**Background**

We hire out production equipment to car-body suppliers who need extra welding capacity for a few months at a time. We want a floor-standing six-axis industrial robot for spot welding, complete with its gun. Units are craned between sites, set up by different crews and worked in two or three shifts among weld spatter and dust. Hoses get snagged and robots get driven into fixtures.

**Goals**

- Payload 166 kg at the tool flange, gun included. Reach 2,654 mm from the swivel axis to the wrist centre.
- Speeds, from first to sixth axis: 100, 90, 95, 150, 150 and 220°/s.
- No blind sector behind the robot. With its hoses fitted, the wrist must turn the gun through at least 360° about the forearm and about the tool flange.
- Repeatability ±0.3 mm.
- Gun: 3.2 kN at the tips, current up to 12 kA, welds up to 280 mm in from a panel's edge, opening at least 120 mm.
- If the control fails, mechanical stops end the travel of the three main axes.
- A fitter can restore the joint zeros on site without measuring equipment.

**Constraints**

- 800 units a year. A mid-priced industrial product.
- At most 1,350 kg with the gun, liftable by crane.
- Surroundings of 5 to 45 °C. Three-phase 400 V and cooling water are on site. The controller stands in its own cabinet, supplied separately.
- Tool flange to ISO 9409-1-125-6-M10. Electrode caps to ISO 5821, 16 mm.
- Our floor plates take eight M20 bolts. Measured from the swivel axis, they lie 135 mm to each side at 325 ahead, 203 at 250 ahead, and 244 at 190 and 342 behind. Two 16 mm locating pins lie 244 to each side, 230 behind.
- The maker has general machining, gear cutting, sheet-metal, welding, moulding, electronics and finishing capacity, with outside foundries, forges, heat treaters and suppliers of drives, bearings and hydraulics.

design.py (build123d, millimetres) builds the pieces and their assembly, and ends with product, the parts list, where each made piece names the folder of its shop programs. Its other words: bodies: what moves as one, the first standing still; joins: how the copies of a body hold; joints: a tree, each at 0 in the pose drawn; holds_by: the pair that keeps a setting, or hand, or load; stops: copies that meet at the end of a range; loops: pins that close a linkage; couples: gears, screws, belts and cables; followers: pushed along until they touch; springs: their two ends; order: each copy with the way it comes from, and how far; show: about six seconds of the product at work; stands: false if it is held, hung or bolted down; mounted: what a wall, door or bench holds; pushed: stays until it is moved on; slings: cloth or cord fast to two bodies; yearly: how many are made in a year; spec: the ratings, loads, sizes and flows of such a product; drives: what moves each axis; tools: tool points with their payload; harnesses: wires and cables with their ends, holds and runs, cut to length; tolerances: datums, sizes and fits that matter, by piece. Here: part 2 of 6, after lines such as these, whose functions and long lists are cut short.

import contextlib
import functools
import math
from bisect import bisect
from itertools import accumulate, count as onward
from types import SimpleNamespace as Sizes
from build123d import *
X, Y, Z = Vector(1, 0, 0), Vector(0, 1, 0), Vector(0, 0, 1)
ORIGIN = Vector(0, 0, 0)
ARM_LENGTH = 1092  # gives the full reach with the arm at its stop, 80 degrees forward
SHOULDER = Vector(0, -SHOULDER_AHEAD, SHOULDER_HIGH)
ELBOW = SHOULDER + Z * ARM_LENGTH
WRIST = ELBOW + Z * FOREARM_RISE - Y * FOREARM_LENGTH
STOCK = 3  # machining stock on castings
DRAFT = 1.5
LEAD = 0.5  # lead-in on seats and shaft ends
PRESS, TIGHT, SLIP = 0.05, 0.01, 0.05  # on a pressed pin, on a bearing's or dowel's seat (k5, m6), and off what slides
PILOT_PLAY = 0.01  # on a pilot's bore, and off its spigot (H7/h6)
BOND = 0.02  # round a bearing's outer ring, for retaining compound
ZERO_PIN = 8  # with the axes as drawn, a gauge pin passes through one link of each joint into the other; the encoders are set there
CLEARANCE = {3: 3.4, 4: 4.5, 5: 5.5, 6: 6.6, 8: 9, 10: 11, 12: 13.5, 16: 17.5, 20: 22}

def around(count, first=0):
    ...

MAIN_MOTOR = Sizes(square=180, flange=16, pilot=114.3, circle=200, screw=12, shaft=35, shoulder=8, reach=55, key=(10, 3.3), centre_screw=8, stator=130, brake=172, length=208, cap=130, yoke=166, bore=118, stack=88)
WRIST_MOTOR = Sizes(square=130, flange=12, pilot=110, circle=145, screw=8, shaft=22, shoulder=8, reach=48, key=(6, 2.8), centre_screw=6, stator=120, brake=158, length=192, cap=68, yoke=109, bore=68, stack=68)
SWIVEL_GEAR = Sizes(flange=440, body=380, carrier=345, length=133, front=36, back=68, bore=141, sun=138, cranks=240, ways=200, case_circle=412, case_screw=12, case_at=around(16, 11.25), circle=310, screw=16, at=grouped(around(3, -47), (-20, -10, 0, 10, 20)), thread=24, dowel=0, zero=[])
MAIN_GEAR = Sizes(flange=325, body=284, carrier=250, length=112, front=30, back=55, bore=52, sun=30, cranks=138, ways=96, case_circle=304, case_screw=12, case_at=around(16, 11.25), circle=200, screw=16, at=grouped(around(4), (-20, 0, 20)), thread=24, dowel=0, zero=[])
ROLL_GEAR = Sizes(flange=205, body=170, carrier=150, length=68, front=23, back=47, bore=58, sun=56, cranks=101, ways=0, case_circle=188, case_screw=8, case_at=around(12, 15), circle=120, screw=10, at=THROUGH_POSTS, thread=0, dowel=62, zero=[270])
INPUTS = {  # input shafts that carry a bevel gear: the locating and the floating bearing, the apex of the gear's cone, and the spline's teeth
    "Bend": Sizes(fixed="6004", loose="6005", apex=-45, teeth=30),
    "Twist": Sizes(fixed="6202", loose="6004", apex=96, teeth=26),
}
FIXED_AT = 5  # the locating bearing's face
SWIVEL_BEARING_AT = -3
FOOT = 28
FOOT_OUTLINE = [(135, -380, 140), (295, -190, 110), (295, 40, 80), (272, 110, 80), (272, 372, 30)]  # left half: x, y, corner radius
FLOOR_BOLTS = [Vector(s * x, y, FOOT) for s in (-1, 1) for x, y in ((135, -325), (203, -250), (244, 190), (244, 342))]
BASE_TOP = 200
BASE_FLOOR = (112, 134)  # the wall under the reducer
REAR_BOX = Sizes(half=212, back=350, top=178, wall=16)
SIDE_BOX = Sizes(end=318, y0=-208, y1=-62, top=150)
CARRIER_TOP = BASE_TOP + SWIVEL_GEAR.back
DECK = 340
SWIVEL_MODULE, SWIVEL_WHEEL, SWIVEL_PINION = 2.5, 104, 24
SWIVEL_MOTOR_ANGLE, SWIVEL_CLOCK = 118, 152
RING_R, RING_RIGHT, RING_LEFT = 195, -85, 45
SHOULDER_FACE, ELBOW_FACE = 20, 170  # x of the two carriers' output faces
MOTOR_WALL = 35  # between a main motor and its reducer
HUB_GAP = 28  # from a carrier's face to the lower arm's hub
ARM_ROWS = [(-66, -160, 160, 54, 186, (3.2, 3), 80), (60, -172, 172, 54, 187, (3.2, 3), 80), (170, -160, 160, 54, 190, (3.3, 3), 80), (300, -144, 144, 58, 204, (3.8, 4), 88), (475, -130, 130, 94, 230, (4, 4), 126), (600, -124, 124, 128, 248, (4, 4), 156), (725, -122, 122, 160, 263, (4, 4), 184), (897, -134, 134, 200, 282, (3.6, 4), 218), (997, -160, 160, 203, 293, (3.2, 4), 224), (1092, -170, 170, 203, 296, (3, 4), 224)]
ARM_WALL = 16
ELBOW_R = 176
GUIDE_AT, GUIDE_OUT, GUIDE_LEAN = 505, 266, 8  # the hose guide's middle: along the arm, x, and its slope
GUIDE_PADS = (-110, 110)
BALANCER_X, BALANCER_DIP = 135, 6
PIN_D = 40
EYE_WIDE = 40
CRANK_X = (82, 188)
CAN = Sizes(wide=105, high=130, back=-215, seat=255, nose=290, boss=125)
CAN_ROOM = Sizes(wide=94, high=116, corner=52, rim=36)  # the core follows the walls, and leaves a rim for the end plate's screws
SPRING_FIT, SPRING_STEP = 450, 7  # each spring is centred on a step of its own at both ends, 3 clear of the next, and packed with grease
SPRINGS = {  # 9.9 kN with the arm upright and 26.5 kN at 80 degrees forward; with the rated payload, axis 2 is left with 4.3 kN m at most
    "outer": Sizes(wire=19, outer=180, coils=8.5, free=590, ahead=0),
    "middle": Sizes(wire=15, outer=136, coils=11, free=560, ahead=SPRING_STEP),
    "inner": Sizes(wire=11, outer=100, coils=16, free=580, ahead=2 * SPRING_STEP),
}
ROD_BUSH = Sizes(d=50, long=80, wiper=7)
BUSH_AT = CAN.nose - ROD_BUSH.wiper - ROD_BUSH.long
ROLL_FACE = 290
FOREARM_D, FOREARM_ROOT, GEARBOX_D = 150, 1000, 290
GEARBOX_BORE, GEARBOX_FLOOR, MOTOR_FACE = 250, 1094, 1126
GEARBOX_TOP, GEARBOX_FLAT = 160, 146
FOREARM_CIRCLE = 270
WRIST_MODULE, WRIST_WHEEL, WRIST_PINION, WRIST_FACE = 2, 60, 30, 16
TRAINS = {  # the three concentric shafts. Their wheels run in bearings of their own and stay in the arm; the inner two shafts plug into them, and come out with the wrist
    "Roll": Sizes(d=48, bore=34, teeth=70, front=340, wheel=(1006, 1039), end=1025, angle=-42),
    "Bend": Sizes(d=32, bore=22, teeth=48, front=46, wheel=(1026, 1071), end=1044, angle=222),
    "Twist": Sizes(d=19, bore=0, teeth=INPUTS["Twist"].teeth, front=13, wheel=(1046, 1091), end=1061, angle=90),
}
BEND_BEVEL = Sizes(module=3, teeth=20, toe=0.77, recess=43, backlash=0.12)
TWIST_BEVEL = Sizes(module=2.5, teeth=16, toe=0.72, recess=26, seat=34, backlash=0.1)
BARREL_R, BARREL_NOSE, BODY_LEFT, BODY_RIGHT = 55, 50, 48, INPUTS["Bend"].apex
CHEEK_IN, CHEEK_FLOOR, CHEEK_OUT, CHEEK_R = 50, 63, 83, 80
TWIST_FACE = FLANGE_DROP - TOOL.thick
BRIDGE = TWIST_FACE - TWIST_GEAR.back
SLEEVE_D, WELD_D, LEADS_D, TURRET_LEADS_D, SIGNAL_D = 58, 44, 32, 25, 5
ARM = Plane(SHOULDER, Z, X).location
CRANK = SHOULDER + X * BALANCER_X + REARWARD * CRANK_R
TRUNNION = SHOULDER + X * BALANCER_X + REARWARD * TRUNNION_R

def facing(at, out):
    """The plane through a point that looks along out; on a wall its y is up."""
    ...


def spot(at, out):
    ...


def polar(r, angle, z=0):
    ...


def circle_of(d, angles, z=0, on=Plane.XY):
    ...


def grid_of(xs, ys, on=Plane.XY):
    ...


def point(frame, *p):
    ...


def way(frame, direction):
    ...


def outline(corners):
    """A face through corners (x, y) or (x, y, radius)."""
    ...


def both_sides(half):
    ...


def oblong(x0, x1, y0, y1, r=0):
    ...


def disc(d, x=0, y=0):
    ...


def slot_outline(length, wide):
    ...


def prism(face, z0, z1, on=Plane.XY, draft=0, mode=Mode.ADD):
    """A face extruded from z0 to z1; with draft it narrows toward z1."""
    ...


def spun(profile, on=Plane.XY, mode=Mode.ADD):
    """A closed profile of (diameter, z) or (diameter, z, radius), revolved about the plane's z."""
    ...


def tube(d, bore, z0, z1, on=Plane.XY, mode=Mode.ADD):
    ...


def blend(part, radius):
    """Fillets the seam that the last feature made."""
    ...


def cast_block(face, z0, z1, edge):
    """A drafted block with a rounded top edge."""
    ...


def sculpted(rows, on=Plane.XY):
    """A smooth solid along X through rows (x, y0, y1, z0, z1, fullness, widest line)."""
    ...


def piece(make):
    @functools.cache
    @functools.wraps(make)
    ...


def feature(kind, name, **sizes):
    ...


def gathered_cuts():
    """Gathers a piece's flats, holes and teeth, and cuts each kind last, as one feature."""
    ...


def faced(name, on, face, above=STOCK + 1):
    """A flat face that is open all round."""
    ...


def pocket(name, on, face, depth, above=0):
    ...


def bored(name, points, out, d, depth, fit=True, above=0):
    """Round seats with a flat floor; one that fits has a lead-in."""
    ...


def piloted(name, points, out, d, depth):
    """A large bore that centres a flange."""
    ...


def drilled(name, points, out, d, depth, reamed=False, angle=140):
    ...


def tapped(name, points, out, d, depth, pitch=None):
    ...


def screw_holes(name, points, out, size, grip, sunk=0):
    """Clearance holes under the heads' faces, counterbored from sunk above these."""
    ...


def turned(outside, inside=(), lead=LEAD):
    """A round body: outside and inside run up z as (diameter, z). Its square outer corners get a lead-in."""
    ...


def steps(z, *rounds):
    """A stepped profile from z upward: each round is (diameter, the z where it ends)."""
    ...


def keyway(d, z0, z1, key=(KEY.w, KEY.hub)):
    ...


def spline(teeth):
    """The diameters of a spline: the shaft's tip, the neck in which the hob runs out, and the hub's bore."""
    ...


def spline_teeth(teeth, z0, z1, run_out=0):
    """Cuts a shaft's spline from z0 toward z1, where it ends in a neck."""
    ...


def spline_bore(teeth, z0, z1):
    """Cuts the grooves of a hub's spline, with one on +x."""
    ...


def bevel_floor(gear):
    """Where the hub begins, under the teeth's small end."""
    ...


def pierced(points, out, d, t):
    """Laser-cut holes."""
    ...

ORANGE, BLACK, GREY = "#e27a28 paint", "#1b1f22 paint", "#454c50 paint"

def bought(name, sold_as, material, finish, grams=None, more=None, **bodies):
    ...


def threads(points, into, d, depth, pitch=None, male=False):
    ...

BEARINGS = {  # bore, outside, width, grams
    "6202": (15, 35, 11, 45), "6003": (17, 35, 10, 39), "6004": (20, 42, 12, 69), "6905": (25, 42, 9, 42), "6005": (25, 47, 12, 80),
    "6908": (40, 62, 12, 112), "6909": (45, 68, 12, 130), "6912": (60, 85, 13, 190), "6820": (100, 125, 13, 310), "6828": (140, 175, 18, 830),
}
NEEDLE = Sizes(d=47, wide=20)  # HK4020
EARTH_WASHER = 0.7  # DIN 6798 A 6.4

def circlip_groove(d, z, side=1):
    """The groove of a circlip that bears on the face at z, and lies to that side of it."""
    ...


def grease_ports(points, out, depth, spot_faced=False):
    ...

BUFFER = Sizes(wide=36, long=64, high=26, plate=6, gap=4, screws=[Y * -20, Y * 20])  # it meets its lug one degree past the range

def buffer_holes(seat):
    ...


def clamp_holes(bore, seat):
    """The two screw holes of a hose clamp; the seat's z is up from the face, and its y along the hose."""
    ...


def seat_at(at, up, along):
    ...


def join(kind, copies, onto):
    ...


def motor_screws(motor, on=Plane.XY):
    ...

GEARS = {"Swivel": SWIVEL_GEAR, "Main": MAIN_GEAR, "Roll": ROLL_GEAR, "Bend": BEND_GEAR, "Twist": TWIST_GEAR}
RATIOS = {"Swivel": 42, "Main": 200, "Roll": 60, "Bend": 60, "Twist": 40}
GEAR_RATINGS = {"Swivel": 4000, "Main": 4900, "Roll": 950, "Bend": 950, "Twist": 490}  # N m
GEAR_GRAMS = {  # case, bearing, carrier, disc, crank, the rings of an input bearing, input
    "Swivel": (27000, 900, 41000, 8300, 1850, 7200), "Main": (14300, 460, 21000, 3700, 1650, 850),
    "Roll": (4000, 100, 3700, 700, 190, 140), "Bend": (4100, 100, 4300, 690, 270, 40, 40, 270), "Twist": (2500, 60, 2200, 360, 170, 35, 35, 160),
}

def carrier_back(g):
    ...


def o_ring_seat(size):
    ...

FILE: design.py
@functools.cache
def make_reducer_input(size):
    g, m, back = GEARS[size], MAIN_MOTOR, carrier_back(GEARS[size])
    with BuildPart() as gear, gathered_cuts():
        if size == "Swivel":
            seat, _, wide, _ = BEARINGS["6828"]
            turned(steps(-35, (145 - PILOT_PLAY, -17), (185, -4), (150, SWIVEL_BEARING_AT), (seat + TIGHT, SWIVEL_BEARING_AT + wide), (g.sun, 131)), steps(-35, (118, 118), (125 - TIGHT, 131)))
            pierced(circle_of(165, around(6), -17), -Z, 8, 13)
        elif size == "Main":
            turned(steps(m.shoulder - MOTOR_WALL, (50, 32), (g.sun, 110)), steps(m.shoulder - MOTOR_WALL, (m.shaft, 21), (9, 31), (15, 110)))
            keyway(m.shaft, m.shoulder - MOTOR_WALL, 21, m.key)
        elif size == "Roll":
            teeth, z0, z1 = TRAINS[size].teeth, ROLL_SUN - ROLL_FACE, ROLL_BEARING - ROLL_FACE
            turned(steps(z0, (g.sun, g.length), (51, z1)), steps(z0, (spline(teeth).bore, z1)))
            spline_bore(teeth, z0, z1)
        elif size == "Bend":
            teeth, floor = INPUTS[size].teeth, INPUTS[size].apex + bevel_floor(BEND_BEVEL)
            turned(steps(floor - 3.5, (spline(teeth).tip, FIXED_AT), (20 + TIGHT, FIXED_AT + 12), (24.5, back - 12), (25 + TIGHT, back), (g.sun, 66)))
            spline_teeth(teeth, floor - 3.5, FIXED_AT)
            circlip_groove(19, floor, -1)
        else:
            teeth, floor = INPUTS[size].teeth, INPUTS[size].apex - bevel_floor(TWIST_BEVEL)
            shoulder = INPUTS[size].apex - TWIST_BEVEL.seat
            turned(steps(FIXED_AT - 3, (15 + TIGHT, FIXED_AT + 11), (19.5, back - 12), (20 + TIGHT, back), (g.sun, shoulder), (spline(teeth).tip, floor + 3)))
            spline_teeth(teeth, shoulder, floor + 3)
            circlip_groove(16, floor)
            circlip_groove(15, FIXED_AT, -1)
    return gear.part


def reducer(size, place, case_body, carrier_body, input_body, turn=0, carrier_turn=0):
    """Lists the parts of a reducer and its O-ring."""
    g, output = GEARS[size], place * Rot(0, 0, carrier_turn)
    sold_as = f"two-stage cycloidal reducer with main {'and input ' * (size in INPUTS)}bearings, {'hollow, ' * (g.sun > 50)}{g.flange} flange, {RATIOS[size]}:1, {GEAR_RATINGS[size]} N m"
    tapped_holes = {"carrier": threads(circle_of(g.circle, g.at), Z, g.screw, g.thread) * bool(g.thread), "input": threads(circle_of(165, around(6), -17), Z, 8, 13) * (size == "Swivel")}
    parts = {
        "case": {case_body: place},
        "bearing": {case_body: [place * Pos(0, 0, z * g.length + 0.1) for z in (0.22, 0.64)]},
        "carrier": {carrier_body: output},
        "disc": {carrier_body: [output * Pos(0, 0, z * g.length) * Rot(0, 0, a) for z, a in ((0.31, 0), (0.48, 120))]},
        "crank": {carrier_body: [output * Pos(p) for p in circle_of(g.cranks, around(3))]},
        **{f"{ring} ring": {body: place * Pos(0, 0, carrier_back(g) - 12)} for ring, body in (("outer", carrier_body), ("inner", input_body)) if size in INPUTS},  # the floating bearing, under the cranks' gears
        "input": {input_body: place * Rot(0, 0, turn)},
    }
    copies = {part: bought(f"{size} reducer {part}", sold_as, "steel", ORANGE if part == "case" else "steel", grams, {"threads": tapped_holes[part]} if tapped_holes.get(part) else None, **on) for (part, on), grams in zip(parts.items(), GEAR_GRAMS[size])}
    join("press", copies["bearing"], copies["case"][0])
    ring = bought(f"O-ring {g.body - 3}", f"ORING {g.body - 3}x2", "rubber NBR", "black rubber", **{case_body: place * Pos(0, 0, o_ring_seat(size))})
    return Sizes(case=copies["case"][0], carrier=copies["carrier"][0], crank=copies["crank"][0], input=copies["input"][0], body=sum(list(copies.values())[:-1], []), all=sum(copies.values(), []), ring=ring, output=output, sizes=g)


# ======== Base
BASE_PORTS = [facing((SIDE_BOX.end, (SIDE_BOX.y0 + SIDE_BOX.y1) / 2, 62), X), *(facing((s * (REAR_BOX.half + 4), 268, 92), X * s) for s in (1, -1))]
FEET = [oblong(s * x0, s * 310, y0, y1, 20) for s in (-1, 1) for x0, y0, y1 in ((95, -400, -218), (208, 150, 400))]  # machined pads under the sole
PORT_SCREWS = ((-48, 48), (-43, 43))
HAND_HOLE = oblong(-47, 47, -40, 40, 26)
PANEL = facing((0, REAR_BOX.back, 98), Y)
PANEL_SCREWS = ((-192, 0, 192), (-58, 58))
SWITCH_SEAT = Vector(262, -112, SIDE_BOX.top)
SWITCH_GLAND = Vector(290, -162, SIDE_BOX.top)
SWITCH_SCREWS = [SWITCH_SEAT + Vector(22, y, 0) for y in (-22, 22)]
BASE_CLAMPS = {name: (bore, seat_at((x, 130, BASE_FLOOR[0] + 1), -Z, Y)) for name, x, bore in (("base weld", -86, LEADS_D), ("base turret", -18, TURRET_LEADS_D), ("base motor", 48, LEADS_D))}
EARTH_POINT = Vector(104, 130, BASE_FLOOR[0] + 1)
EARTH_RING = EARTH_POINT - Z * EARTH_WASHER
BASE_DRAIN = Vector(-252, -50, 139)
FOOT_DATUMS = [Vector(s * 244, 230, FOOT) for s in (-1, 1)]  # two pins in the floor plate set the robot, and any that takes its place
# The dog swings over, so that axis 1 stops only past 180 degrees either way. It is the crush element: an overrun bends it over the block's shoulder,
# at about 60 kN and for up to 2 kJ, and it is then replaced. Its heel bears on the block, and spares the pin
DOG = Sizes(seat=186, pivot=-30, length=108, wide=36, y=227, thick=22, lean=20, pin=15)
DOG_BLOCK = Sizes(half=118, stem=46, sunk=58, back=264, foot=20)  # its stem hangs in a pocket of the base
DOG_SCREWS, DOG_DOWELS = ([Vector(s * x, (DOG.y + DOG_BLOCK.back) / 2, DOG.seat) for s in (-1, 1)] for x in (74, 101))
DOG_DOWEL = 16
SWIVEL_ZERO = Vector(-70, 288, 0)
PAN = Sizes(d=452, seat=10)  # it closes the cable room from below, and the cables' loops lie on it
PAN_SCREWS = circle_of(432, around(6), PAN.seat)
SWIVEL_FRAME = Plane((0, 0, CARRIER_TOP), polar(1, SWIVEL_CLOCK), -Z)


def base_core(prints=0):
    """The cable room under the reducer, with the ways to the panel and the ports."""
    r = REAR_BOX
    with BuildPart() as core:
        spun([(0, -prints), (PAN.d + 10, -prints), (PAN.d + 8, PAN.seat, 3), (409, PAN.seat, 3), (400, BASE_FLOOR[0], 16), (0, BASE_FLOOR[0])])
        prism(oblong(r.wall - r.half, r.half - r.wall, 60, r.back - r.wall, 14), PAN.seat + 10, BASE_FLOOR[0] - 2)
        prism(oblong(r.wall - r.half + 2, r.half - r.wall - 2, 226, r.back - r.wall - 1, 14), 30, r.top - r.wall)
        for half, floor in ((DOG_BLOCK.stem + 22, DOG.seat - DOG_BLOCK.sunk - 12), (DOG_BLOCK.half + 4, DOG.seat - 42)):  # bosses under the stop block
            prism(oblong(-half, half, 200, DOG_BLOCK.back + 19, 12), floor, r.top, mode=Mode.SUBTRACT)
        for mouth in (oblong(-178, 178, -48, 48, 14), oblong(9, 57, -58, 58, 6)):
            prism(mouth, -30, STOCK + 6 + prints, PANEL)
        for port in BASE_PORTS:
            prism(HAND_HOLE, -200 if port is BASE_PORTS[0] else -30, STOCK + 6 + prints, port)
        spun([(0, 100), (106, 100), (106, BASE_FLOOR[1]), (SWIVEL_GEAR.body - 2 * STOCK, BASE_FLOOR[1], 4), (SWIVEL_GEAR.body - 2 * STOCK, BASE_TOP + STOCK + prints), (0, BASE_TOP + STOCK + prints)])
    return core.part


@functools.cache
def base_skin():
    r, s = REAR_BOX, SIDE_BOX
    with BuildPart() as skin:
        spun([(0, 0), (496, 0), (446, BASE_TOP + STOCK), (0, BASE_TOP + STOCK)], Plane(ORIGIN, Y, Z))
        for face, top in ((oblong(-r.half - 9, r.half + 9, 40, r.back + 7, 18), r.top), (outline([(60, s.y1), (s.end + 7, s.y1, 18), (s.end + 7, s.y0, 18), (30, s.y0 + 10)]), s.top + STOCK), (oblong(-256, -60, -125, 25, 18), BASE_TOP - 12)):
            add(cast_block(face, 0, top, 6))
            blend(skin, 20)
        add(cast_block(outline(both_sides(FOOT_OUTLINE)), -STOCK, FOOT, 6))
        blend(skin, 6)
        prism(oblong(-124, 124, 180, 304, 10), r.top - 4, DOG.seat + STOCK, draft=DRAFT)
        prism(disc(1000) - FEET, -STOCK, 2, mode=Mode.SUBTRACT)
        for seat, face in zip((PANEL, *BASE_PORTS), (oblong(-225, 225, -68, 90), oblong(-85, 85, -66, 95), *[oblong(-62, 62, -54, 60, 6)] * 2)):  # flats for the covers
            prism(face, 0, 20, seat, mode=Mode.SUBTRACT)
    return skin.part


@piece
def make_base():
    g = SWIVEL_GEAR
    with BuildPart() as base, gathered_cuts():
        add(base_skin())
        add(base_core(STOCK), mode=Mode.SUBTRACT)
        for foot in FEET:
            faced("foot", facing(ORIGIN, -Z), -foot.mirror(Plane.XZ))
        pocket("clamp seats", facing((0, 130, BASE_FLOOR[0] + 1), -Z), oblong(-128, 120, -19, 19, 11), 0, 4)
        tapped("clamp and earth screws", [p for clamp in BASE_CLAMPS.values() for p in clamp_holes(*clamp)] + [EARTH_POINT], -Z, 6, 13)
        tapped("pan screws", PAN_SCREWS, -Z, 6, 13)
        faced("reducer face", facing(Z * BASE_TOP, Z), disc(450))
        faced("switch seat", facing(Z * SIDE_BOX.top, Z), oblong(236, 330, SIDE_BOX.y0 - 2, SIDE_BOX.y1 + 2, 11))
        pocket("stop seat", facing(Z * DOG.seat, Z), oblong(-132, 132, DOG.y - 1, 312, 11), 0, 10)
        pocket("room for the stop block", facing(Z * DOG.seat, Z), oblong(-DOG_BLOCK.stem - 9, DOG_BLOCK.stem + 9, DOG.y - 1, DOG_BLOCK.back + 8, 11), DOG_BLOCK.sunk + 1)
        drilled("stop dowels", DOG_DOWELS, Z, DOG_DOWEL, 30, reamed=True)
        tapped("stop screws", DOG_SCREWS, Z, 16, 29)
        drilled("zero pin", [SWIVEL_ZERO + Z * DOG.seat], Z, ZERO_PIN, 14, reamed=True)
        drilled("datum holes", FOOT_DATUMS, Z, 16, FOOT + 1, reamed=True)
        piloted("reducer pilot", [Z * BASE_TOP], Z, g.body, 62)
        bored("seal seat", [Z * BASE_FLOOR[1]], Z, 120, 12)
        tapped("reducer screws", circle_of(g.case_circle, g.case_at, g.back, SWIVEL_FRAME), Z, 12, 22)
        screw_holes("floor bolts", FLOOR_BOLTS, Z, 20, FOOT)
        tapped("switch bracket", SWITCH_SCREWS, Z, 8, 14)
        tapped("switch gland", [SWITCH_GLAND], Z, 10, 8, 1)
        drilled("switch cable", [SWITCH_GLAND], Z, 8, 66)
        grease_ports([BASE_DRAIN], -X, 75)
        tapped("panel screws", grid_of(*PANEL_SCREWS, PANEL), Y, 6, 10)
        for port in BASE_PORTS:
            tapped("cover screws", grid_of(*PORT_SCREWS, port), port.z_dir, 6, 10)
    return base.part


# ======== Turret
SWIVEL_MOTOR_AT = polar(SWIVEL_MODULE * (SWIVEL_WHEEL + SWIVEL_PINION) / 2, SWIVEL_MOTOR_ANGLE, DECK + 6)
SWIVEL_MOTOR_SEAT = Plane(SWIVEL_MOTOR_AT, -Y, -Z)
SHOULDER_FRAME = Plane(SHOULDER + X * SHOULDER_FACE, Z, X)
UPRIGHT = Plane(ORIGIN, Z, X)  # rows run up; across is forward
CHEEK_ROWS = [(272, 110, 196, -60, 60, 2.5, 0), (305, 110, 290, -125, 135, 2.5, 0), (342, 150, 385, -135, 180, 2.6, 0), (382, 176, 440, -112, 122, 2.8, 0), (430, 180, 458, -94, 70, 3.5, 0), (482, 176, 448, -84, 44, 5, 0), (560, 152, 460, -78, 40, 6, 0), (660, 116, 484, -66, 36, 6, 0)]
CHEEK_HOLLOW = [(328, 200, 322, -98, 128, 2.5, 0), (350, 196, 368, -106, 134, 2.6, 0), (384, 198, 416, -92, 92, 2.8, 0), (430, 200, 437, -74, 48, 3.5, 0), (482, 197, 428, -64, 24, 5, 0), (560, 176, 436, -58, 20, 6, 0)]
DECK_OUTLINE = [(0, -372, 200), (240, -340, 70), (246, 90, 80), (300, 160, 30), (300, 352, 14), (0, 362), (-70, 360, 40), (-195, 245, 50), (-222, 0, 200), (-190, -230, 120)]
HORNS = ((-27, 8), (262, 297))  # x of the two trunnion brackets
# Between the brackets, under the balancer, the deck swells to carry the springs' pull into the hub
SWELL_TOP = DECK + 20
SWELL_PROFILE = [(344, DECK - 10), (344, DECK + 2), (440, SWELL_TOP, 60), (620, SWELL_TOP, 200), (940, DECK + 2), (940, DECK - 15)]
SWELL_OUTLINE = [(30, 100), (140, 72), (218, 132, 20), (270, 132), (270, 340), (-50, 340, 10), (-50, 236, 6), (30, 236, 10)]
PIN_FLANGE, PIN_CIRCLE = 84, 64
STOP_R, STOP_HALF, STOP_X = 230, 70, 24  # the lower arm's stop lug
STOP_BACK = STOP_HALF + BUFFER.gap + BUFFER.high
SHOULDER_RANGE = (-60, 80)
BUFFER_SEATS = [Pos(SHOULDER) * Rot(a, 0, 0) * spot((STOP_X, -s * STOP_BACK, STOP_R), Y * s) for a, s in zip(SHOULDER_RANGE, (-1, 1))]
CHEEK_CAP = Vector(66, -371, 436)
SWIVEL_GREASE = polar(105, 182, DECK)
POST_SEAT = facing((238, -235, 319), X)
POST_SCREWS = grid_of((-22, 22), (0,), POST_SEAT)
GUARD_SCREWS = [Vector(HORNS[1][1], y, z) for y, z in ((320, 400), (320, 520))]
HORN_KNEE, HORN_BROW = Vector(0, 140, 440), Vector(0, TRUNNION.Y - 48, TRUNNION.Z + 50)  # the ends of the left bracket's slope
HORN_SLOPE = (HORN_BROW - HORN_KNEE).normalized()
HORN_SEAT = facing(HORN_KNEE + HORN_SLOPE * 42 + X * (sum(HORNS[1]) / 2), X.cross(HORN_SLOPE))
HORN_SCREWS = ((0,), (-13, 13))
DECK_CLAMPS = {"deck weld": (LEADS_D, seat_at(polar(215, -38, DECK), Z, polar(1, -50))), "deck motor": (LEADS_D, seat_at(polar(205, 12, DECK), Z, polar(1, 20)))}
MAST = Sizes(x=-266, high=600, foot=-178, y0=-112, y1=-20)  # the bundles rise along axis 1 and arch over to it
MAST_PAD = oblong(MAST.foot - 30, MAST.foot + 2, MAST.y0 - 2, MAST.y1 + 2, 11)
MAST_SCREWS = [Vector(MAST.foot - 14, y, DECK) for y in (MAST.y0 + 15, MAST.y1 - 15)]
# Four DIN 580 M20 eyes, each good for 860 kg at 45 degrees, lift the robot from a spreader with its arm folded back. They come off for work
EYE_PAD = Sizes(d=48, high=36, thread=20, through=60)
EYE_PADS = [Vector(208, -45, DECK), Vector(254, 96, DECK), Vector(-122, 272, DECK), Vector(-160, -180, DECK)]


MAIN_DRAIN = Sizes(r=114, angle=31)  # grease goes in behind the reducer, through it, and out here


def main_drain(frame):
    return frame.from_local_coords(polar(MAIN_DRAIN.r, MAIN_DRAIN.angle, -MOTOR_WALL))


def main_joint_seats(frame):
    """The wall between a main motor and its reducer, which the turret and the elbow housing have alike."""
    g, m, out = MAIN_GEAR, MAIN_MOTOR, frame.z_dir
    back = frame.origin - out * MOTOR_WALL
    bored("hub face", [frame.origin + out * (HUB_GAP - 3)], out, 2 * RING_R + 8, 0, fit=False, above=STOCK + 5)
    bored("room for the case", [frame.origin + out * (HUB_GAP - 3)], out, g.flange + 5, HUB_GAP - 8, fit=False)
    piloted("carrier pilot", [frame.origin + out * 5], out, g.carrier, 5)
    bored("grease room", [frame.origin], out, g.ways + 14, 5, fit=False)
    channel = (MAIN_DRAIN.r + g.ways / 2) / 2, MAIN_DRAIN.r - g.ways / 2
    pocket("grease channel", frame, Rot(0, 0, MAIN_DRAIN.angle) * Pos(channel[0], 0) * slot_outline(channel[1] + 11, 11), 5)
    bored("motor face", [back], -out, 248, 0, fit=False, above=STOCK + 1)
    piloted("motor pilot", [back], -out, m.pilot, 5)
    bored("seal seat", [back + out * 5], -out, 72, 13)
    bored("shaft hole", [back + out * 18], -out, 60, MOTOR_WALL - 17, fit=False)
    screw_holes("carrier screws", circle_of(g.circle, g.at, -18, frame), -out, 16, 18, MOTOR_WALL - 18)
    tapped("motor screws", motor_screws(m, frame.offset(-MOTOR_WALL)), -out, 12, 22)
    grease_ports([main_drain(frame)], -out, MOTOR_WALL - 4)


def turret_cores():
    """The hollow of the cheek, open underneath and at the cap; and the gear room."""
    side = facing(ORIGIN, X)
    with BuildPart() as cheek:
        add(sculpted(CHEEK_HOLLOW, UPRIGHT))
        tube(2 * RING_R - 30, 0, -100, 100, Plane(SHOULDER, Z, X), Mode.SUBTRACT)
        loft([side.offset(-50) * oblong(-378, -222, 352, 416, 14), side.offset(-140) * oblong(-336, -264, 382, 402, 9)])
        tube(68 - 2 * STOCK, 0, -70, STOCK + 3, facing(CHEEK_CAP, X))
        for x in (-45, 65):
            prism(disc(64, x, -278), 290, 340)
    return [cheek.part, spun([(0, 250), (266, 250), (266, CARRIER_TOP + 45, 6), (100, CARRIER_TOP + 45), (100, DECK + 8), (0, DECK + 8)], mode=Mode.PRIVATE)]


@functools.cache
def turret_skin():
    side = facing(ORIGIN, X)
    with BuildPart() as skin:
        spun([(0, CARRIER_TOP - 7), (384, CARRIER_TOP - 7), (392, 284, 14), (500, 300, 60), (960, 312), (960, 350), (0, 350)], Plane(ORIGIN, Y, Z))
        prism(outline(DECK_OUTLINE), 250, 360, mode=Mode.INTERSECT)
        prism(outline(both_sides([(0, DECK - 2), (320, DECK - 9), (320, 360)])), -400, 400, Plane.XZ, mode=Mode.SUBTRACT)
        add(sculpted(CHEEK_ROWS, UPRIGHT))
        spun([(0, RING_RIGHT), (2 * RING_R - 6, RING_RIGHT, 22), (2 * RING_R, 0), (2 * RING_R - 3, RING_LEFT + STOCK), (0, RING_LEFT + STOCK)], Plane(SHOULDER, Z, X))
        blend(skin, 16)
        loft([side.offset(-70) * oblong(-400, -200, 325, 432, 14), side.offset(-186) * oblong(-330, -270, 388, 412, 9)])  # pointed lug
        blend(skin, 12)
        for place in BUFFER_SEATS:
            prism(stop_lug(place), 0, RING_LEFT - 2, side, DRAFT)
            prism(stop_lug(place), 0, -12, side, DRAFT)
        spun([(0, RING_RIGHT - 1), (276, RING_RIGHT - 1), (268, SHOULDER_FACE - MOTOR_WALL - STOCK, 8), (0, SHOULDER_FACE - MOTOR_WALL - STOCK)], Plane(SHOULDER, Z, X), Mode.SUBTRACT)
        spun([(0, SHOULDER_FACE + 8), (320, SHOULDER_FACE + 8, 4), (324, RING_LEFT + 6), (0, RING_LEFT + 6)], Plane(SHOULDER, Z, X), Mode.SUBTRACT)
        spun([(0, -60), (104, -60), (86, STOCK, 4), (0, STOCK + 1)], facing(CHEEK_CAP, X))
        blend(skin, 8)
        prism(disc(346), 320, DECK + STOCK)
        add(spun(SWELL_PROFILE, mode=Mode.PRIVATE) & prism(outline(SWELL_OUTLINE), 320, SWELL_TOP + 1, mode=Mode.PRIVATE))
        prism(Pos(SWIVEL_MOTOR_AT.X, SWIVEL_MOTOR_AT.Y) * oblong(-94, 94, -94, 80, 16), 320, SWIVEL_MOTOR_AT.Z + STOCK)
        for bore, seat in DECK_CLAMPS.values():
            prism(oblong(-bore / 2 - 20, bore / 2 + 20, -16, 16, 6), -12, STOCK, Plane(seat))
        prism(MAST_PAD, 320, DECK + STOCK)
        for p in EYE_PADS:
            prism(disc(EYE_PAD.d, p.X, p.Y), DECK - EYE_PAD.high, DECK + STOCK)
        prism(oblong(218, 246, 132, 205, 8), CARRIER_TOP - 4, 320)  # cam for the zone switch
        spun([(0, CARRIER_TOP - 3), (90, CARRIER_TOP - 3, 5), (90, 320), (0, 320)], Plane((SWIVEL_MOTOR_AT.X, SWIVEL_MOTOR_AT.Y)))  # the wall round the pinion
        lug = prism(outline(both_sides([(9, 251), (13.5, 257), (26, 305)])), 186, DOG.y + DOG.thick, Plane.XZ, mode=Mode.PRIVATE)
        add(lug - tube(SWIVEL_GEAR.body + 18, 0, 240, CARRIER_TOP - 3, mode=Mode.PRIVATE))  # stop lug
        prism(oblong(-12, 44, 304, 358, 6), -226, -204, side)  # clamping lug
        y, z = TRUNNION.Y, HORN_BROW.Z
        for (x0, x1), toe in zip(((HORNS[0][0] - STOCK, HORNS[0][1]), (HORNS[1][0], HORNS[1][1] + STOCK)), (240, HORN_KNEE.Y)):
            prism(outline([(toe, 322), (y + 50, 322), (y + 50, z, 48), (HORN_BROW.Y, z, 46), (toe, HORN_KNEE.Z, 60)]), x0, x1, side)
    return skin.part


def stop_lug(place):
    """The side view of the gusset under a buffer."""
    out = way(place, Z)
    away = (place.position - SHOULDER - X * STOP_X + out * STOP_BACK).normalized()
    corners = [place.position + away * a - out * b for a, b in ((-116, 0), (39, 0), (39, 22), (-156, 78))]
    return outline([(p.Y, p.Z, 7) for p in corners])


@piece
def make_turret():
    g, m = SWIVEL_GEAR, MAIN_MOTOR
    with BuildPart() as turret, gathered_cuts():
        add(turret_skin())
        add(turret_cores(), mode=Mode.SUBTRACT)
        bored("underside", [Z * (CARRIER_TOP - 4)], -Z, 396, 0, fit=False, above=STOCK + 1)
        piloted("carrier pilot", [Z * (CARRIER_TOP - 4)], -Z, g.carrier, 4)
        bored("room for the centre gear", [Z * CARRIER_TOP], -Z, 272, 48, fit=False)
        bored("tube seat", [Z * (CARRIER_TOP + 48)], -Z, 106, 19)
        undercut("tube collar", Z * (DECK - 6), -Z, 112, 16, 100)
        pocket("motor face", facing(SWIVEL_MOTOR_AT, Z), oblong(-95, 95, -95, 81, 15), 0, STOCK + 1)
        for bore, seat in DECK_CLAMPS.values():
            pocket("clamp seat", Plane(seat), oblong(-bore / 2 - 26, bore / 2 + 26, -19, 19, 11), 0, STOCK + 1)
            tapped("clamp screws", clamp_holes(bore, seat), Z, 6, 13)
        pocket("mast seat", Plane.XY.offset(DECK), Face(MAST_PAD.outer_wire().offset_2d(2)), 0, STOCK + 1)
        tapped("mast screws", MAST_SCREWS, Z, 8, 16)
        bored("lifting pads", EYE_PADS, Z, EYE_PAD.d + 4, 0, fit=False, above=STOCK + 1)
        tapped("lifting eyes", EYE_PADS, Z, EYE_PAD.thread, EYE_PAD.through)
        piloted("motor pilot", [SWIVEL_MOTOR_AT], Z, m.pilot, 5)
        bored("room for the pinion", [SWIVEL_MOTOR_AT - Z * 5], Z, 70, 65, fit=False)
        tapped("motor screws", motor_screws(m, SWIVEL_MOTOR_SEAT), Z, 12, 22)
        screw_holes("carrier screws", circle_of(g.circle, g.at, -48, SWIVEL_FRAME), Z, 16, 48, 34)
        grease_ports([SWIVEL_GREASE], Z, 26, spot_faced=True)
        main_joint_seats(SHOULDER_FRAME)
        for x, out in ((HORNS[0][0], -X), (HORNS[1][1], X)):
            seat = facing((x, TRUNNION.Y, TRUNNION.Z), out)
            faced("trunnion face", seat, oblong(-62, 62, -60, 60) if x < 0 else oblong(-150, 70, -320, 60))
            bored("trunnion pin", [seat.origin], out, PIN_D, 36)
            tapped("pin screws", circle_of(PIN_CIRCLE, around(4, 45), on=seat), out, 8, 14)
        bored("cap face", [CHEEK_CAP], X, 90, 0, fit=False, above=45)
        bored("cap seat", [CHEEK_CAP], X, 68, 8)
        tapped("guard screws", GUARD_SCREWS, X, 8, 14)
        tapped("plate screws", grid_of(*HORN_SCREWS, HORN_SEAT), HORN_SEAT.z_dir, 6, 10)
        pocket("post seat", POST_SEAT, oblong(-85, 48, -34, 34, 11), 0, 8)
        tapped("post screws", POST_SCREWS, X, 8, 14)
        for place in BUFFER_SEATS:
            buffer_holes(place)
        drilled("zero pin of axis 2", [SHOULDER + Vector(STOP_X, 0, RING_R - LEAD)], Z, ZERO_PIN, 14, reamed=True)
        drilled("zero pin of axis 1", [SWIVEL_ZERO + Z * (DECK - 3)], Z, ZERO_PIN, 38, reamed=True)
    return turret.part


# ======== Lower arm; x runs up the arm, y forward, z to the left
ARM_HUBS = [Plane((0, 0, SHOULDER_FACE)), Plane((ARM_LENGTH, 0, ELBOW_FACE))]
CRANK_AT = point(ARM.inverse(), CRANK - X * BALANCER_X)
GUIDE = Pos(GUIDE_AT, 0, GUIDE_OUT) * Rot(0, -GUIDE_LEAN, 0)
GUIDE_SCREWS = (GUIDE_PADS, (-30, 30))
HUB_CAP = Vector(0, 0, 198)
HUB_BLOCK = oblong(-62, 165, -104, 104, 24)
HUB_RIBS = (30, 90, 150)
HANDLING_HOLE = Vector(0, RING_R - 2, SHOULDER_FACE + 48)  # for the fixture that brings the bare arm to the turret
ARM_GREASE = [Vector(-92, 0, SHOULDER_FACE + 126), Vector(ARM_LENGTH + 92, 0, ELBOW_FACE + 126)]
ELBOW_RANGE = (-200, 87)
ELBOW_STOP = Sizes(r=250, x=158, foot=135, top=175, half=20, gaps=(BUFFER.gap, 1))  # the lug that carries the buffers of axis 3; the front one is met early, to keep the sleeve off the arm
ELBOW_BUFFERS = [seat_at((ARM_LENGTH - ELBOW_STOP.r, s * ELBOW_STOP.half, ELBOW_STOP.x), Y * s, X) for s in (-1, 1)]
ELBOW_ZERO = 194  # under axis 3


def arm_core(prints=0):
    """The hollow between the hubs; its two prints leave through the outer wall, under the hose guide."""
    w = ARM_WALL
    rows = [(x, y0 + w, y1 - w, z0 + w, z1 - w, n, mid + w / 2) for x, y0, y1, z0, z1, n, mid in ARM_ROWS[2:8]]
    with BuildPart() as core:
        add(sculpted([(90, *rows[0][1:]), *rows, (977, -138, 138, *rows[-1][3:])]))
        for hub, d in zip(ARM_HUBS, (366, 356)):
            tube(d, 0, 0, 190, hub, Mode.SUBTRACT)
        for along in (-48, 48):
            tube(60, 0, -80, prints, Plane(GUIDE * Pos(along, 0, 0)))
    return core.part


@functools.cache
def arm_skin():
    lengthwise = Plane(ORIGIN, X, -Y)
    with BuildPart() as skin:
        add(sculpted(ARM_ROWS))
        fillet(skin.faces().sort_by(Axis.X)[0].edges(), 8)
        for hub, r in zip(ARM_HUBS, (RING_R - 2, ELBOW_R)):
            spun([(0, HUB_GAP - STOCK - 5), (2 * r, HUB_GAP - STOCK), (2 * r, 72, 40), (306, 124, 24), (0, 132)], hub)
            blend(skin, 16)
        add(cast_block(HUB_BLOCK, 150, HUB_CAP.Z - 1, 6))
        spun([(0, 150), (116, 150), (108, HUB_CAP.Z + STOCK, 2), (0, HUB_CAP.Z + STOCK + 2)])
        ribs = [prism(Rot(0, 0, a) * slot_outline(290, 16), 112, 150, ARM_HUBS[1], 3, Mode.PRIVATE) for a in HUB_RIBS]
        add(ribs[0].fuse(*ribs[1:]) & spun([(0, 112), (300, 112), (300, 124), (60, 141), (0, 141)], ARM_HUBS[1], Mode.PRIVATE))
        spun([(0, 120), (84, 120), (72, 143, 5), (0, 144)], ARM_HUBS[1])
        x, y = CRANK_AT.X, CRANK_AT.Y
        lug = prism(outline([(x - 70, -70, 10), (x - 40, y - 44, 36), (x + 40, y - 44, 36), (x + 125, -70, 10)]), CRANK_X[0] - 12, CRANK_X[1] + 12, mode=Mode.PRIVATE)
        lug = (lug & prism(oblong(-150, 150, CRANK_X[0] - 9, CRANK_X[1] + 9), 0, 300, lengthwise, DRAFT, Mode.PRIVATE)).solid()
        add(lug.fillet(5, lug.edges().filter_by(Axis.Z, reverse=True)))
        for side in (-1, 1):
            prism(oblong(STOP_R - 30, STOP_R + 30, STOP_X - 18, 90, 8), 0, side * STOP_HALF, lengthwise, DRAFT)
            prism(Pos(ARM_LENGTH - ELBOW_STOP.r, ELBOW_STOP.x) * oblong(-36, 34, -19, 50, 3), 0, side * ELBOW_STOP.half, lengthwise, DRAFT)
            for along in GUIDE_PADS:
                prism(oblong(along - 20, along + 20, -60, STOCK + 1, 5), 0, side * 48, Plane(GUIDE * lengthwise.location), DRAFT)
        prism(oblong(-140, 140, -50, 50), 0, 8, Plane(GUIDE), mode=Mode.SUBTRACT)
        prism(oblong(-90, 120, -EYE_WIDE / 2 - 2, EYE_WIDE / 2 + 2, 6), -56, 50, Plane(CRANK_AT + Z * BALANCER_X, X, -Y), mode=Mode.SUBTRACT)  # clevis
    return skin.part


def hub_core(hub):
    g = MAIN_GEAR
    with BuildPart() as core:
        spun([(0, 0), (g.flange - 4, 0), (g.flange - 4, g.back - STOCK), (g.body - 2 * STOCK, g.back - STOCK), (g.body - 2 * STOCK, g.length + 2, 8), (0, g.length + 2)], hub)
        if hub is ARM_HUBS[0]:
            for half, deep in ((130, 24), (86, 40)):
                prism((disc(250) & oblong(-44, 130, -half, half)) - disc(116), g.length, g.length + deep, hub)
    return core.part

@piece
def make_lower_arm():
    g, zero = MAIN_GEAR, Vector(ARM_LENGTH - ELBOW_ZERO, 0, ELBOW_FACE + HUB_GAP + 4)
    with BuildPart() as arm, gathered_cuts():
        add(arm_skin())
        add([arm_core(), *(hub_core(hub) for hub in ARM_HUBS)], mode=Mode.SUBTRACT)
        for hub, r in zip(ARM_HUBS, (RING_R + 4, ELBOW_R + 4)):
            bored("hub face", [hub.origin + Z * HUB_GAP], -Z, 2 * r, 0, fit=False, above=STOCK + 3)
            bored("flange seat", [hub.origin + Z * HUB_GAP], -Z, g.flange + 2, g.back - HUB_GAP, fit=False)
            piloted("reducer pilot", [hub.origin + Z * g.back], -Z, g.body, 52)
            tapped("reducer screws", circle_of(g.case_circle, g.case_at, g.back, hub), -Z, 12, 18)
        bored("crank, inner face", [CRANK_AT + Z * CRANK_X[0]], -Z, 60, 0, fit=False, above=CRANK_X[0] - SHOULDER_FACE - HUB_GAP + 1)
        bored("crank, outer face", [CRANK_AT + Z * CRANK_X[1]], Z, 70, 0, fit=False, above=STOCK + 2)
        bored("crank pin", [CRANK_AT + Z * CRANK_X[1]], Z, PIN_D, CRANK_X[1] - CRANK_X[0] + 1)
        faced("cap face", Plane(HUB_CAP), disc(134), 6)
        bored("cap seat", [HUB_CAP], Z, 90, 8)
        bored("way to the input gear", [HUB_CAP - Z * 8], Z, 80, 58, fit=False)
        grease_ports(ARM_GREASE, Z, 32, spot_faced=True)
        tapped("handling fixture", [HANDLING_HOLE], Y, 16, 17)
        for seat in ELBOW_BUFFERS:
            buffer_holes(seat)
        drilled("zero pin of axis 2", [Vector(STOP_R + 30, 0, STOP_X)], X, ZERO_PIN, 61, reamed=True)
        bored("face for the zero pin", [zero], -Z, 2 * ZERO_PIN, 0, fit=False, above=5)
        drilled("zero pin of axis 3", [zero], -Z, ZERO_PIN, 9, reamed=True)
        tapped("guide screws", grid_of(*GUIDE_SCREWS, Plane(GUIDE)), way(GUIDE, Z), 8, 14)
    return arm.part


# ======== Balancer housing; z runs from the trunnions toward the crank
END_SCREWS = [Vector(s * x, t * y, CAN.back) for s in (-1, 1) for t in (-1, 1) for x, y in ((82, 84), (52, 110))]


def can_outline(wide, high, r):
    lean = high * math.tan(math.radians(DRAFT))
    return outline(both_sides([(wide - lean, -high, r), (wide, 0), (wide - lean, high, r)]))


def can_core(prints=0):
    r = CAN_ROOM
    with BuildPart() as core:
        prism(oblong(-r.wide, r.wide, -r.high, r.high, r.corner), CAN.back + r.rim, CAN.seat - SPRING_STEP)
        prism(Rot(0, 0, 90) * slot_outline(206, 2 * r.wide), CAN.back - STOCK - prints, CAN.back + r.rim)
        for s in SPRINGS.values():
            tube(s.outer + 2.5, 0, 0, CAN.seat + s.ahead)
        floor = CAN.seat + SPRINGS["inner"].ahead
        spun([(0, BUSH_AT - 2), (72, BUSH_AT - 2, 4), (75, floor), (0, floor)], mode=Mode.SUBTRACT)
        tube(ROD_BUSH.d - 2 * STOCK, 0, 0, CAN.nose + STOCK + 2 + prints)
    return core.part


@functools.cache
def can_skin():
    with BuildPart() as skin:
        prism(can_outline(CAN.wide, CAN.high, 52), CAN.back - STOCK, CAN.seat + 20)
        fillet(skin.edges().group_by(Axis.Z)[-1], 22)
        spun([(0, CAN.seat), (200, CAN.seat), (196, CAN.seat + 12), (150, CAN.seat + 24, 20), (84, CAN.nose + STOCK), (0, CAN.nose + STOCK)])
        for out in (-X, X):
            spun([(0, 90), (104, 90), (84, CAN.boss + STOCK), (0, CAN.boss + STOCK)], facing(ORIGIN, out))
            blend(skin, 10)
    return skin.part


@piece
def make_balancer_housing():
    with BuildPart() as can:
        add(can_skin())
        add(can_core(), mode=Mode.SUBTRACT)
        faced("end face", facing(Z * CAN.back, -Z), oblong(-110, 110, -135, 135))
        tapped("end plate screws", END_SCREWS, -Z, 10, 20)
        faced("nose", facing(Z * CAN.nose, Z), disc(110))
        bored("bush seat", [Z * CAN.nose], Z, ROD_BUSH.d, CAN.nose - BUSH_AT + 3)
        for out in (-X, X):
            faced("trunnion boss", facing(out * CAN.boss, out), disc(92))
            bored("needle bearing seat", [out * CAN.boss], out, NEEDLE.d, NEEDLE.wide + 1)
    return can.part


# ======== Elbow housing, about axis 3
ELBOW_FRAME = Plane(X * ELBOW_FACE, Z, X)
GEARBOX = Plane(WRIST - ELBOW, -X, Y)
WRIST_MOTOR_SEATS = {name: GEARBOX.from_local_coords(polar(WRIST_MODULE * (WRIST_WHEEL + WRIST_PINION) / 2, t.angle, MOTOR_FACE)) for name, t in TRAINS.items()}
WEB_ROWS = [(-128, 84, 112, 142, 180, 3, 160), (-50, 96, 186, 112, 184, 3.2, 156), (30, 98, 226, 70, 172, 3.5, 140), (80, 100, 248, 40, 160, 4, 124), (140, 84, 254, 40, 154, 4.5, 120), (215, 148, 252, 70, 146, 4.5, 120)]
# The web carries the forearm's sideways bending into the hub by a gusset over the hub's top, and meets the motor's wall in a cove
GUSSET_PROFILE = [(240, -MOTOR_WALL - STOCK), (500, -MOTOR_WALL - STOCK), (500, -18), (390, HUB_GAP - 5, 40), (240, HUB_GAP - 5)]
GUSSET_OUTLINE = [(20, ELBOW_R, 120), (-108, ELBOW_R, 20), (-140, 240), (-260, 240), (-260, 40), (-120, 20), (100, 90)]
WEB_COVE = 20
MODULE_SEATS = [seat_at(GEARBOX.from_local_coords((-58, GEARBOX_TOP, 1128)), Z, Y), seat_at(GEARBOX.from_local_coords((56, -GEARBOX_FLAT, 1052)), -Z, -X)]
MODULE_SCREWS = [Vector(x, -50, 0) for x in (-28, 28)]
LEADS_SEAT = seat_at(GEARBOX.from_local_coords((GEARBOX_FLAT, 0, 1045)), -X, Y - Z)
GEARBOX_PORTS = [GEARBOX.location * spot(polar(GEARBOX_D / 2 + 1, a, 1050), polar(1, a)) for a in (32, -32)]
RAMP_SCREWS = [GEARBOX.from_local_coords((x, GEARBOX_TOP, 1022)) for x in (-4, 34)]


def gearbox_core(prints=0):
    return spun([(0, FOREARM_ROOT - STOCK - 5 - prints), (GEARBOX_BORE - 2 * STOCK, FOREARM_ROOT - STOCK - 5 - prints), (GEARBOX_BORE - 2 * STOCK, GEARBOX_FLOOR - STOCK, 6), (0, GEARBOX_FLOOR - STOCK)], GEARBOX, Mode.PRIVATE)


@functools.cache
def elbow_skin():
    front, back, flat, top = FOREARM_ROOT - STOCK, MOTOR_FACE + STOCK, GEARBOX_FLAT + STOCK, GEARBOX_TOP + STOCK
    with BuildPart() as skin:
        spun([(0, -MOTOR_WALL - STOCK), (280, -MOTOR_WALL - STOCK, 10), (2 * ELBOW_R, 0, 14), (2 * ELBOW_R - 2, HUB_GAP), (0, HUB_GAP)], ELBOW_FRAME)
        add(sculpted(WEB_ROWS, UPRIGHT))
        add(spun(GUSSET_PROFILE, ELBOW_FRAME, Mode.PRIVATE) & prism(outline(GUSSET_OUTLINE), 100, ELBOW_FACE + HUB_GAP, LEFT, mode=Mode.PRIVATE))
        tube(GEARBOX_D + 2, 0, front, back, GEARBOX)
        prism(outline([(-138, -132, 18), (138, -132, 18), (138, 20, 40), (72, 158, 14), (-72, 158, 14), (-138, 20, 40)]), GEARBOX_FLOOR - 8, back, GEARBOX)
        prism(oblong(-18, 72, 100, top, 4), front + 6, back, GEARBOX)  # pads
        prism(oblong(-100, 0, 100, top, 8), front + 58, back, GEARBOX)
        prism(oblong(100, flat, -44, 44, 6), front + 8, back, GEARBOX)
        prism(oblong(-30, 40, -flat, -100, 6), front + 8, back - 20, GEARBOX)
        spun([(0, -160), (298, -160), (294, -45, WEB_COVE), (250, -MOTOR_WALL - STOCK), (0, -MOTOR_WALL - STOCK)], ELBOW_FRAME, Mode.SUBTRACT)
        spun([(0, 8), (320, 8, 4), (324, HUB_GAP + 1), (0, HUB_GAP + 1)], ELBOW_FRAME, Mode.SUBTRACT)
        prism(oblong(-136, 136, -130, 20, 12), back, back + 200, GEARBOX, mode=Mode.SUBTRACT)  # room for the wrist motors
        prism(outline([(-119, -130, 6), (-136, -130, 6), (-136, 32), (-150, 32), (-150, 90), (-119, 90)]), MOTOR_FACE - 1, back + 1, GEARBOX, mode=Mode.SUBTRACT)
        pocket_side = prism(outline([(-172, 0, 6), (-189, 0, 6), (-204, 30), (-224, 80), (-226, 120), (-158, 120), (-168, 50)]), -20, 150, LEFT, mode=Mode.PRIVATE)
        add(pocket_side & prism(outline([(-10, -30), (142, -30), (134, 104, 10), (92, 86), (50, 62), (-10, 54)]), 100, 260, Plane.XZ, mode=Mode.PRIVATE), mode=Mode.SUBTRACT)  # pocket in the web
        for angle, s, gap in zip(ELBOW_RANGE, (1, -1), ELBOW_STOP.gaps):  # stop lugs
            r, face = ELBOW_STOP.r, ELBOW_STOP.half + BUFFER.high + gap
            lug = outline([(s * (face + behind), -out, 5) for out, behind in ((r - 50, 0), (r + 35, 0), (r + 33, 22), (r - 25, 70), (r - 70, 70))])
            prism(Rot(0, 0, -angle) * oblong(s * (face + 10), -s * face, -r - 38, 38 - r, 5), ELBOW_STOP.foot, ELBOW_STOP.top + 10, LEFT, mode=Mode.SUBTRACT)  # way for the buffer
            prism(Rot(0, 0, -angle) * lug, ELBOW_STOP.foot, ELBOW_STOP.top, LEFT)
        prism(oblong(-15, 15, -ELBOW_ZERO - 13, 8 - ELBOW_R, 10), ELBOW_FACE + 4, ELBOW_FACE + HUB_GAP - 5, LEFT)  # ear for the zero pin
    return skin.part


@piece
def make_elbow_housing():
    m, station = WRIST_MOTOR, lambda z: [GEARBOX.from_local_coords((0, 0, z))]
    seats = list(WRIST_MOTOR_SEATS.values())
    with BuildPart() as housing, gathered_cuts():
        add(elbow_skin())
        add(gearbox_core(), mode=Mode.SUBTRACT)
        main_joint_seats(ELBOW_FRAME)
        faced("forearm face", facing(station(FOREARM_ROOT)[0], -Y), disc(GEARBOX_D + 8))
        piloted("gear room", station(FOREARM_ROOT), -Y, GEARBOX_BORE, GEARBOX_FLOOR - FOREARM_ROOT)
        bored("bearing seat", station(GEARBOX_FLOOR), -Y, 42 + BOND, 10)
        tapped("forearm screws", circle_of(FOREARM_CIRCLE, around(12, 15), FOREARM_ROOT, GEARBOX), -Y, 10, 18)
        for face in (oblong(-112, 160, -128, 180, 12), oblong(-121, -90, -128, 104, 6)):
            pocket("wrist motor face", GEARBOX.offset(MOTOR_FACE), face, 0, STOCK + 1)
        piloted("motor pilot", seats, Y, m.pilot, 4)
        bored("pinion hole", [p - Y * 4 for p in seats], Y, 68, MOTOR_FACE - GEARBOX_FLOOR - 3, fit=False)
        tapped("motor screws", [p for seat in seats for p in motor_screws(m, facing(seat, Y))], Y, 8, 15)
        faced("top pad", facing(GEARBOX.from_local_coords((0, GEARBOX_TOP, 1060)), Z), oblong(-76, 104, -62, 72))
        faced("bottom pad", facing(GEARBOX.from_local_coords((0, -GEARBOX_FLAT, 1052)), -Z), oblong(-44, 34, -66, 66))
        faced("side pad", facing(LEADS_SEAT.position, -X), oblong(-88, 50, -48, 48))
        for seat in MODULE_SEATS:
            tapped("module screws", [point(seat, p) for p in MODULE_SCREWS], way(seat, Z), 6, 10)
        for port in GEARBOX_PORTS:
            grease_ports([port.position], way(port, Z), 24)
        drilled("zero pin", [Vector(ELBOW_FACE + HUB_GAP - 5, 0, -ELBOW_ZERO)], X, ZERO_PIN, 20, reamed=True)
        tapped("ramp screws", RAMP_SCREWS, Z, 8, 14)
        tapped("clamp screws", clamp_holes(LEADS_D, LEADS_SEAT), -X, 6, 13)
    return housing.part


# ======== Forearm; z counts back from the wrist centre
FOREARM_NOSE = ROLL_FACE + ROLL_GEAR.back
SLEEVE_SCREWS = (0, 60, 180, 240, 300)
SLEEVE_SCREW_AT = FOREARM_ROOT - 10
ROLL_SUN, ROLL_BEARING = 345, 366
ROLL_FLOAT = Sizes(play=0.02, end=1)  # the warm forearm grows more than the steel roll shaft, so the rear bearing locates the shaft, and the front one slides in its greased seat
ROLL_PORTS = [spot(polar(ROLL_GEAR.flange / 2, a, 357), polar(1, a)) for a in (60, 240)]
SAG = GEARBOX_D / 2 - math.sqrt(GEARBOX_D ** 2 / 4 - 14 ** 2)  # under a clamp that lies inside the sleeve
SLEEVE_CLAMP = seat_at(polar(GEARBOX_D / 2 - SAG, -12, 845), polar(-1, -12), polar(1, -102))


def forearm_core(prints=0):
    n, r = FOREARM_NOSE - STOCK - 4 - prints, FOREARM_ROOT + 14 + prints
    return spun([(0, n), (150, n), (150, 360, 4), (52, 360), (52, 394), (FOREARM_D - 24, 394, 12), (FOREARM_D - 24, 905, 60), (146, 945, 60), (146, 982, 12), (52, 982), (52, r), (0, r)], mode=Mode.PRIVATE)


@functools.cache
def forearm_skin():
    n, r = FOREARM_NOSE - STOCK, FOREARM_ROOT
    return spun([(0, n), (ROLL_GEAR.flange, n), (ROLL_GEAR.flange, 372, 12), (FOREARM_D, 404, 24), (FOREARM_D, 895, 60), (170, 935, 60), (170, r - 26, 22), (GEARBOX_D + 6, r - 22), (GEARBOX_D + 6, r + 9), (0, r + 9)], mode=Mode.PRIVATE)


@piece
def make_forearm():
    g, r, floor = ROLL_GEAR, FOREARM_ROOT, ROLL_BEARING + 12 + ROLL_FLOAT.end
    with BuildPart() as forearm, gathered_cuts():
        add(forearm_skin())
        add(forearm_core(), mode=Mode.SUBTRACT)
        faced("spigot face", facing(Z * (r + 6), Z), disc(GEARBOX_D + 8))
        spigot("spigot", Z * (r + 6), Z, GEARBOX_BORE - PILOT_PLAY, 6, GEARBOX_D + 8)
        spigot("rim", Z * r, Z, GEARBOX_D - 0.4, 26, GEARBOX_D + 8)
        bored("bearing seat", [Z * (r + 6)], Z, 68 + BOND, 12)
        bored("relief", [Z * (r - 6)], Z, 62, 2, fit=False)
        faced("reducer face", facing(Z * FOREARM_NOSE, -Z), disc(g.flange + 4))
        piloted("reducer pilot", [Z * FOREARM_NOSE], -Z, g.body, 25)
        bored("floating bearing", [Z * (FOREARM_NOSE + 25)], -Z, 68 + ROLL_FLOAT.play, floor - FOREARM_NOSE - 25)
        bored("seal seat", [Z * floor], -Z, 62, 10 - ROLL_FLOAT.end)
        tapped("reducer screws", circle_of(g.case_circle, g.case_at, FOREARM_NOSE), -Z, 8, 18)
        drilled("zero pin", circle_of(g.case_circle, g.zero, FOREARM_NOSE), -Z, ZERO_PIN, 16, reamed=True)  # the pin passes clear through the reducer's case
        drilled("flange screws", circle_of(FOREARM_CIRCLE, around(12, 15), r), Z, CLEARANCE[10], 26)
        undercut("screw face", Z * (r - 20), Z, GEARBOX_BORE, 6, GEARBOX_D + 8)
        for port in ROLL_PORTS:
            grease_ports([port.position], way(port, Z), 22)
        for a in SLEEVE_SCREWS:
            tapped("sleeve screw", [polar(GEARBOX_D / 2, a, SLEEVE_SCREW_AT)], polar(1, a), 6, 12)
    return forearm.part


def spigot(name, at, out, d, high, blank):
    """A round that stands out of a face."""
    spun([(d - 2 * LEAD, 0), (blank, 0), (blank, -high), (d, -high), (d, -LEAD)], facing(at, out), Mode.SUBTRACT)
    feature("spigot", name, points=[Vector(at)], out=out, d=d, depth=high, blank=blank)


def undercut(name, at, out, d, wide, blank):
    """A groove from the diameter blank to d, under the point at."""
    tube(max(d, blank), min(d, blank), -wide, 0, facing(at, out), Mode.SUBTRACT)
    feature("undercut", name, points=[Vector(at)], out=out, d=d, depth=wide, blank=blank)


# ======== Wrist body and fork, about the wrist centre
NECK = Plane(ORIGIN, -X, Y)
BEND_FRAME = Plane(X * BODY_RIGHT, Y, -X)
TWIST_FRAME = Plane(-Z * TWIST_FACE)
LEFT = facing(ORIGIN, X)
COVER_SCREWS = [Vector(CHEEK_OUT, s * y, z) for s in (-1, 1) for y, z in ((28, 64), (66, 22), (48, -122))]
FORK_BRACKET_SCREWS = [Vector(CHEEK_OUT, s * 56, -40) for s in (-1, 1)]
CHEEK_OUTLINE = both_sides([(60, -BRIDGE + 6, 12), (CHEEK_R + 11, CHEEK_R, CHEEK_R - 1)])
TWIST_PORTS = [spot((0, s * 44, -112), Vector(0, s, 1).normalized()) for s in (-1, 1)]
BEND_OUTLET = -Z * (BARREL_R - 4)  # for the grease of axis 5; it is reached with the wrist straight
NECK_SIDE = 41
NECK_SCREWS = [Vector(NECK_SIDE, y, 0) for y in (146, 206)]
PINION_BEARINGS = (38, 50)
CROSS_BEARINGS = (32, 47)
QUILL = Sizes(d=60, nose=52, flange=86, seat=58, screws=circle_of(74, around(4, 45), CHEEK_FLOOR, LEFT))  # the fork's own journal on its left side
CHEEK_BEARING, CHEEK_BOND = 35, 0.1  # its outer ring is bonded with the reducer bolted up, and so sets in line with it
BEND_CLOCK = 120
BEND_OUTPUT = Plane(BEND_FRAME.location * Rot(0, 0, BEND_CLOCK))
NECK_HALF = 44
NECK_PAD = Sizes(d=32, thick=12, proud=3, at=132)  # the fork's bridge meets it half a degree past the range, and the neck one degree later
BEND_ZERO = LEFT.from_local_coords(polar(67, 135))
RIDGE = Sizes(half=12, drop=80)  # the bridge falls from it at 45 degrees to each side
HOOP_WALL = Sizes(half=[(98, -32), (60, -152)], cove=12)  # the right cheek runs from the reducer's hoop down into the whole width of the bridge


def body_core(prints=0):
    return spun([(0, -BARREL_R - 4 - prints), (58, -BARREL_R - 4 - prints), (58, 110), (44, 135), (44, 220), (58, 245), (58, ROLL_FACE + 12 + prints), (0, ROLL_FACE + 12 + prints)], NECK, Mode.PRIVATE)


@functools.cache
def body_skin():
    with BuildPart() as skin:
        spun([(0, BODY_RIGHT - STOCK), (152, BODY_RIGHT - STOCK), (152, -33, 3), (2 * BARREL_R, -31, 3), (2 * BARREL_R - 4, BODY_LEFT + STOCK, 8), (0, BODY_LEFT + STOCK)], Plane(ORIGIN, -Y, X))
        prism(can_outline(42, NECK_HALF, 24), 10, 262, NECK)
        spun([(0, 190), (76, 190), (104, 250, 60), (166, 270, 6), (166, ROLL_FACE + 3 + STOCK), (0, ROLL_FACE + 3 + STOCK)], NECK)
        blend(skin, 20)
        spun([(0, -BARREL_NOSE - STOCK), (78, -BARREL_NOSE - STOCK), (82, 0), (0, 0)], NECK)
        prism(oblong(-12, 12, ROLL_FACE - 19, ROLL_FACE - 2, 4), -70, -104, draft=DRAFT)  # ear for the zero pin
    return skin.part
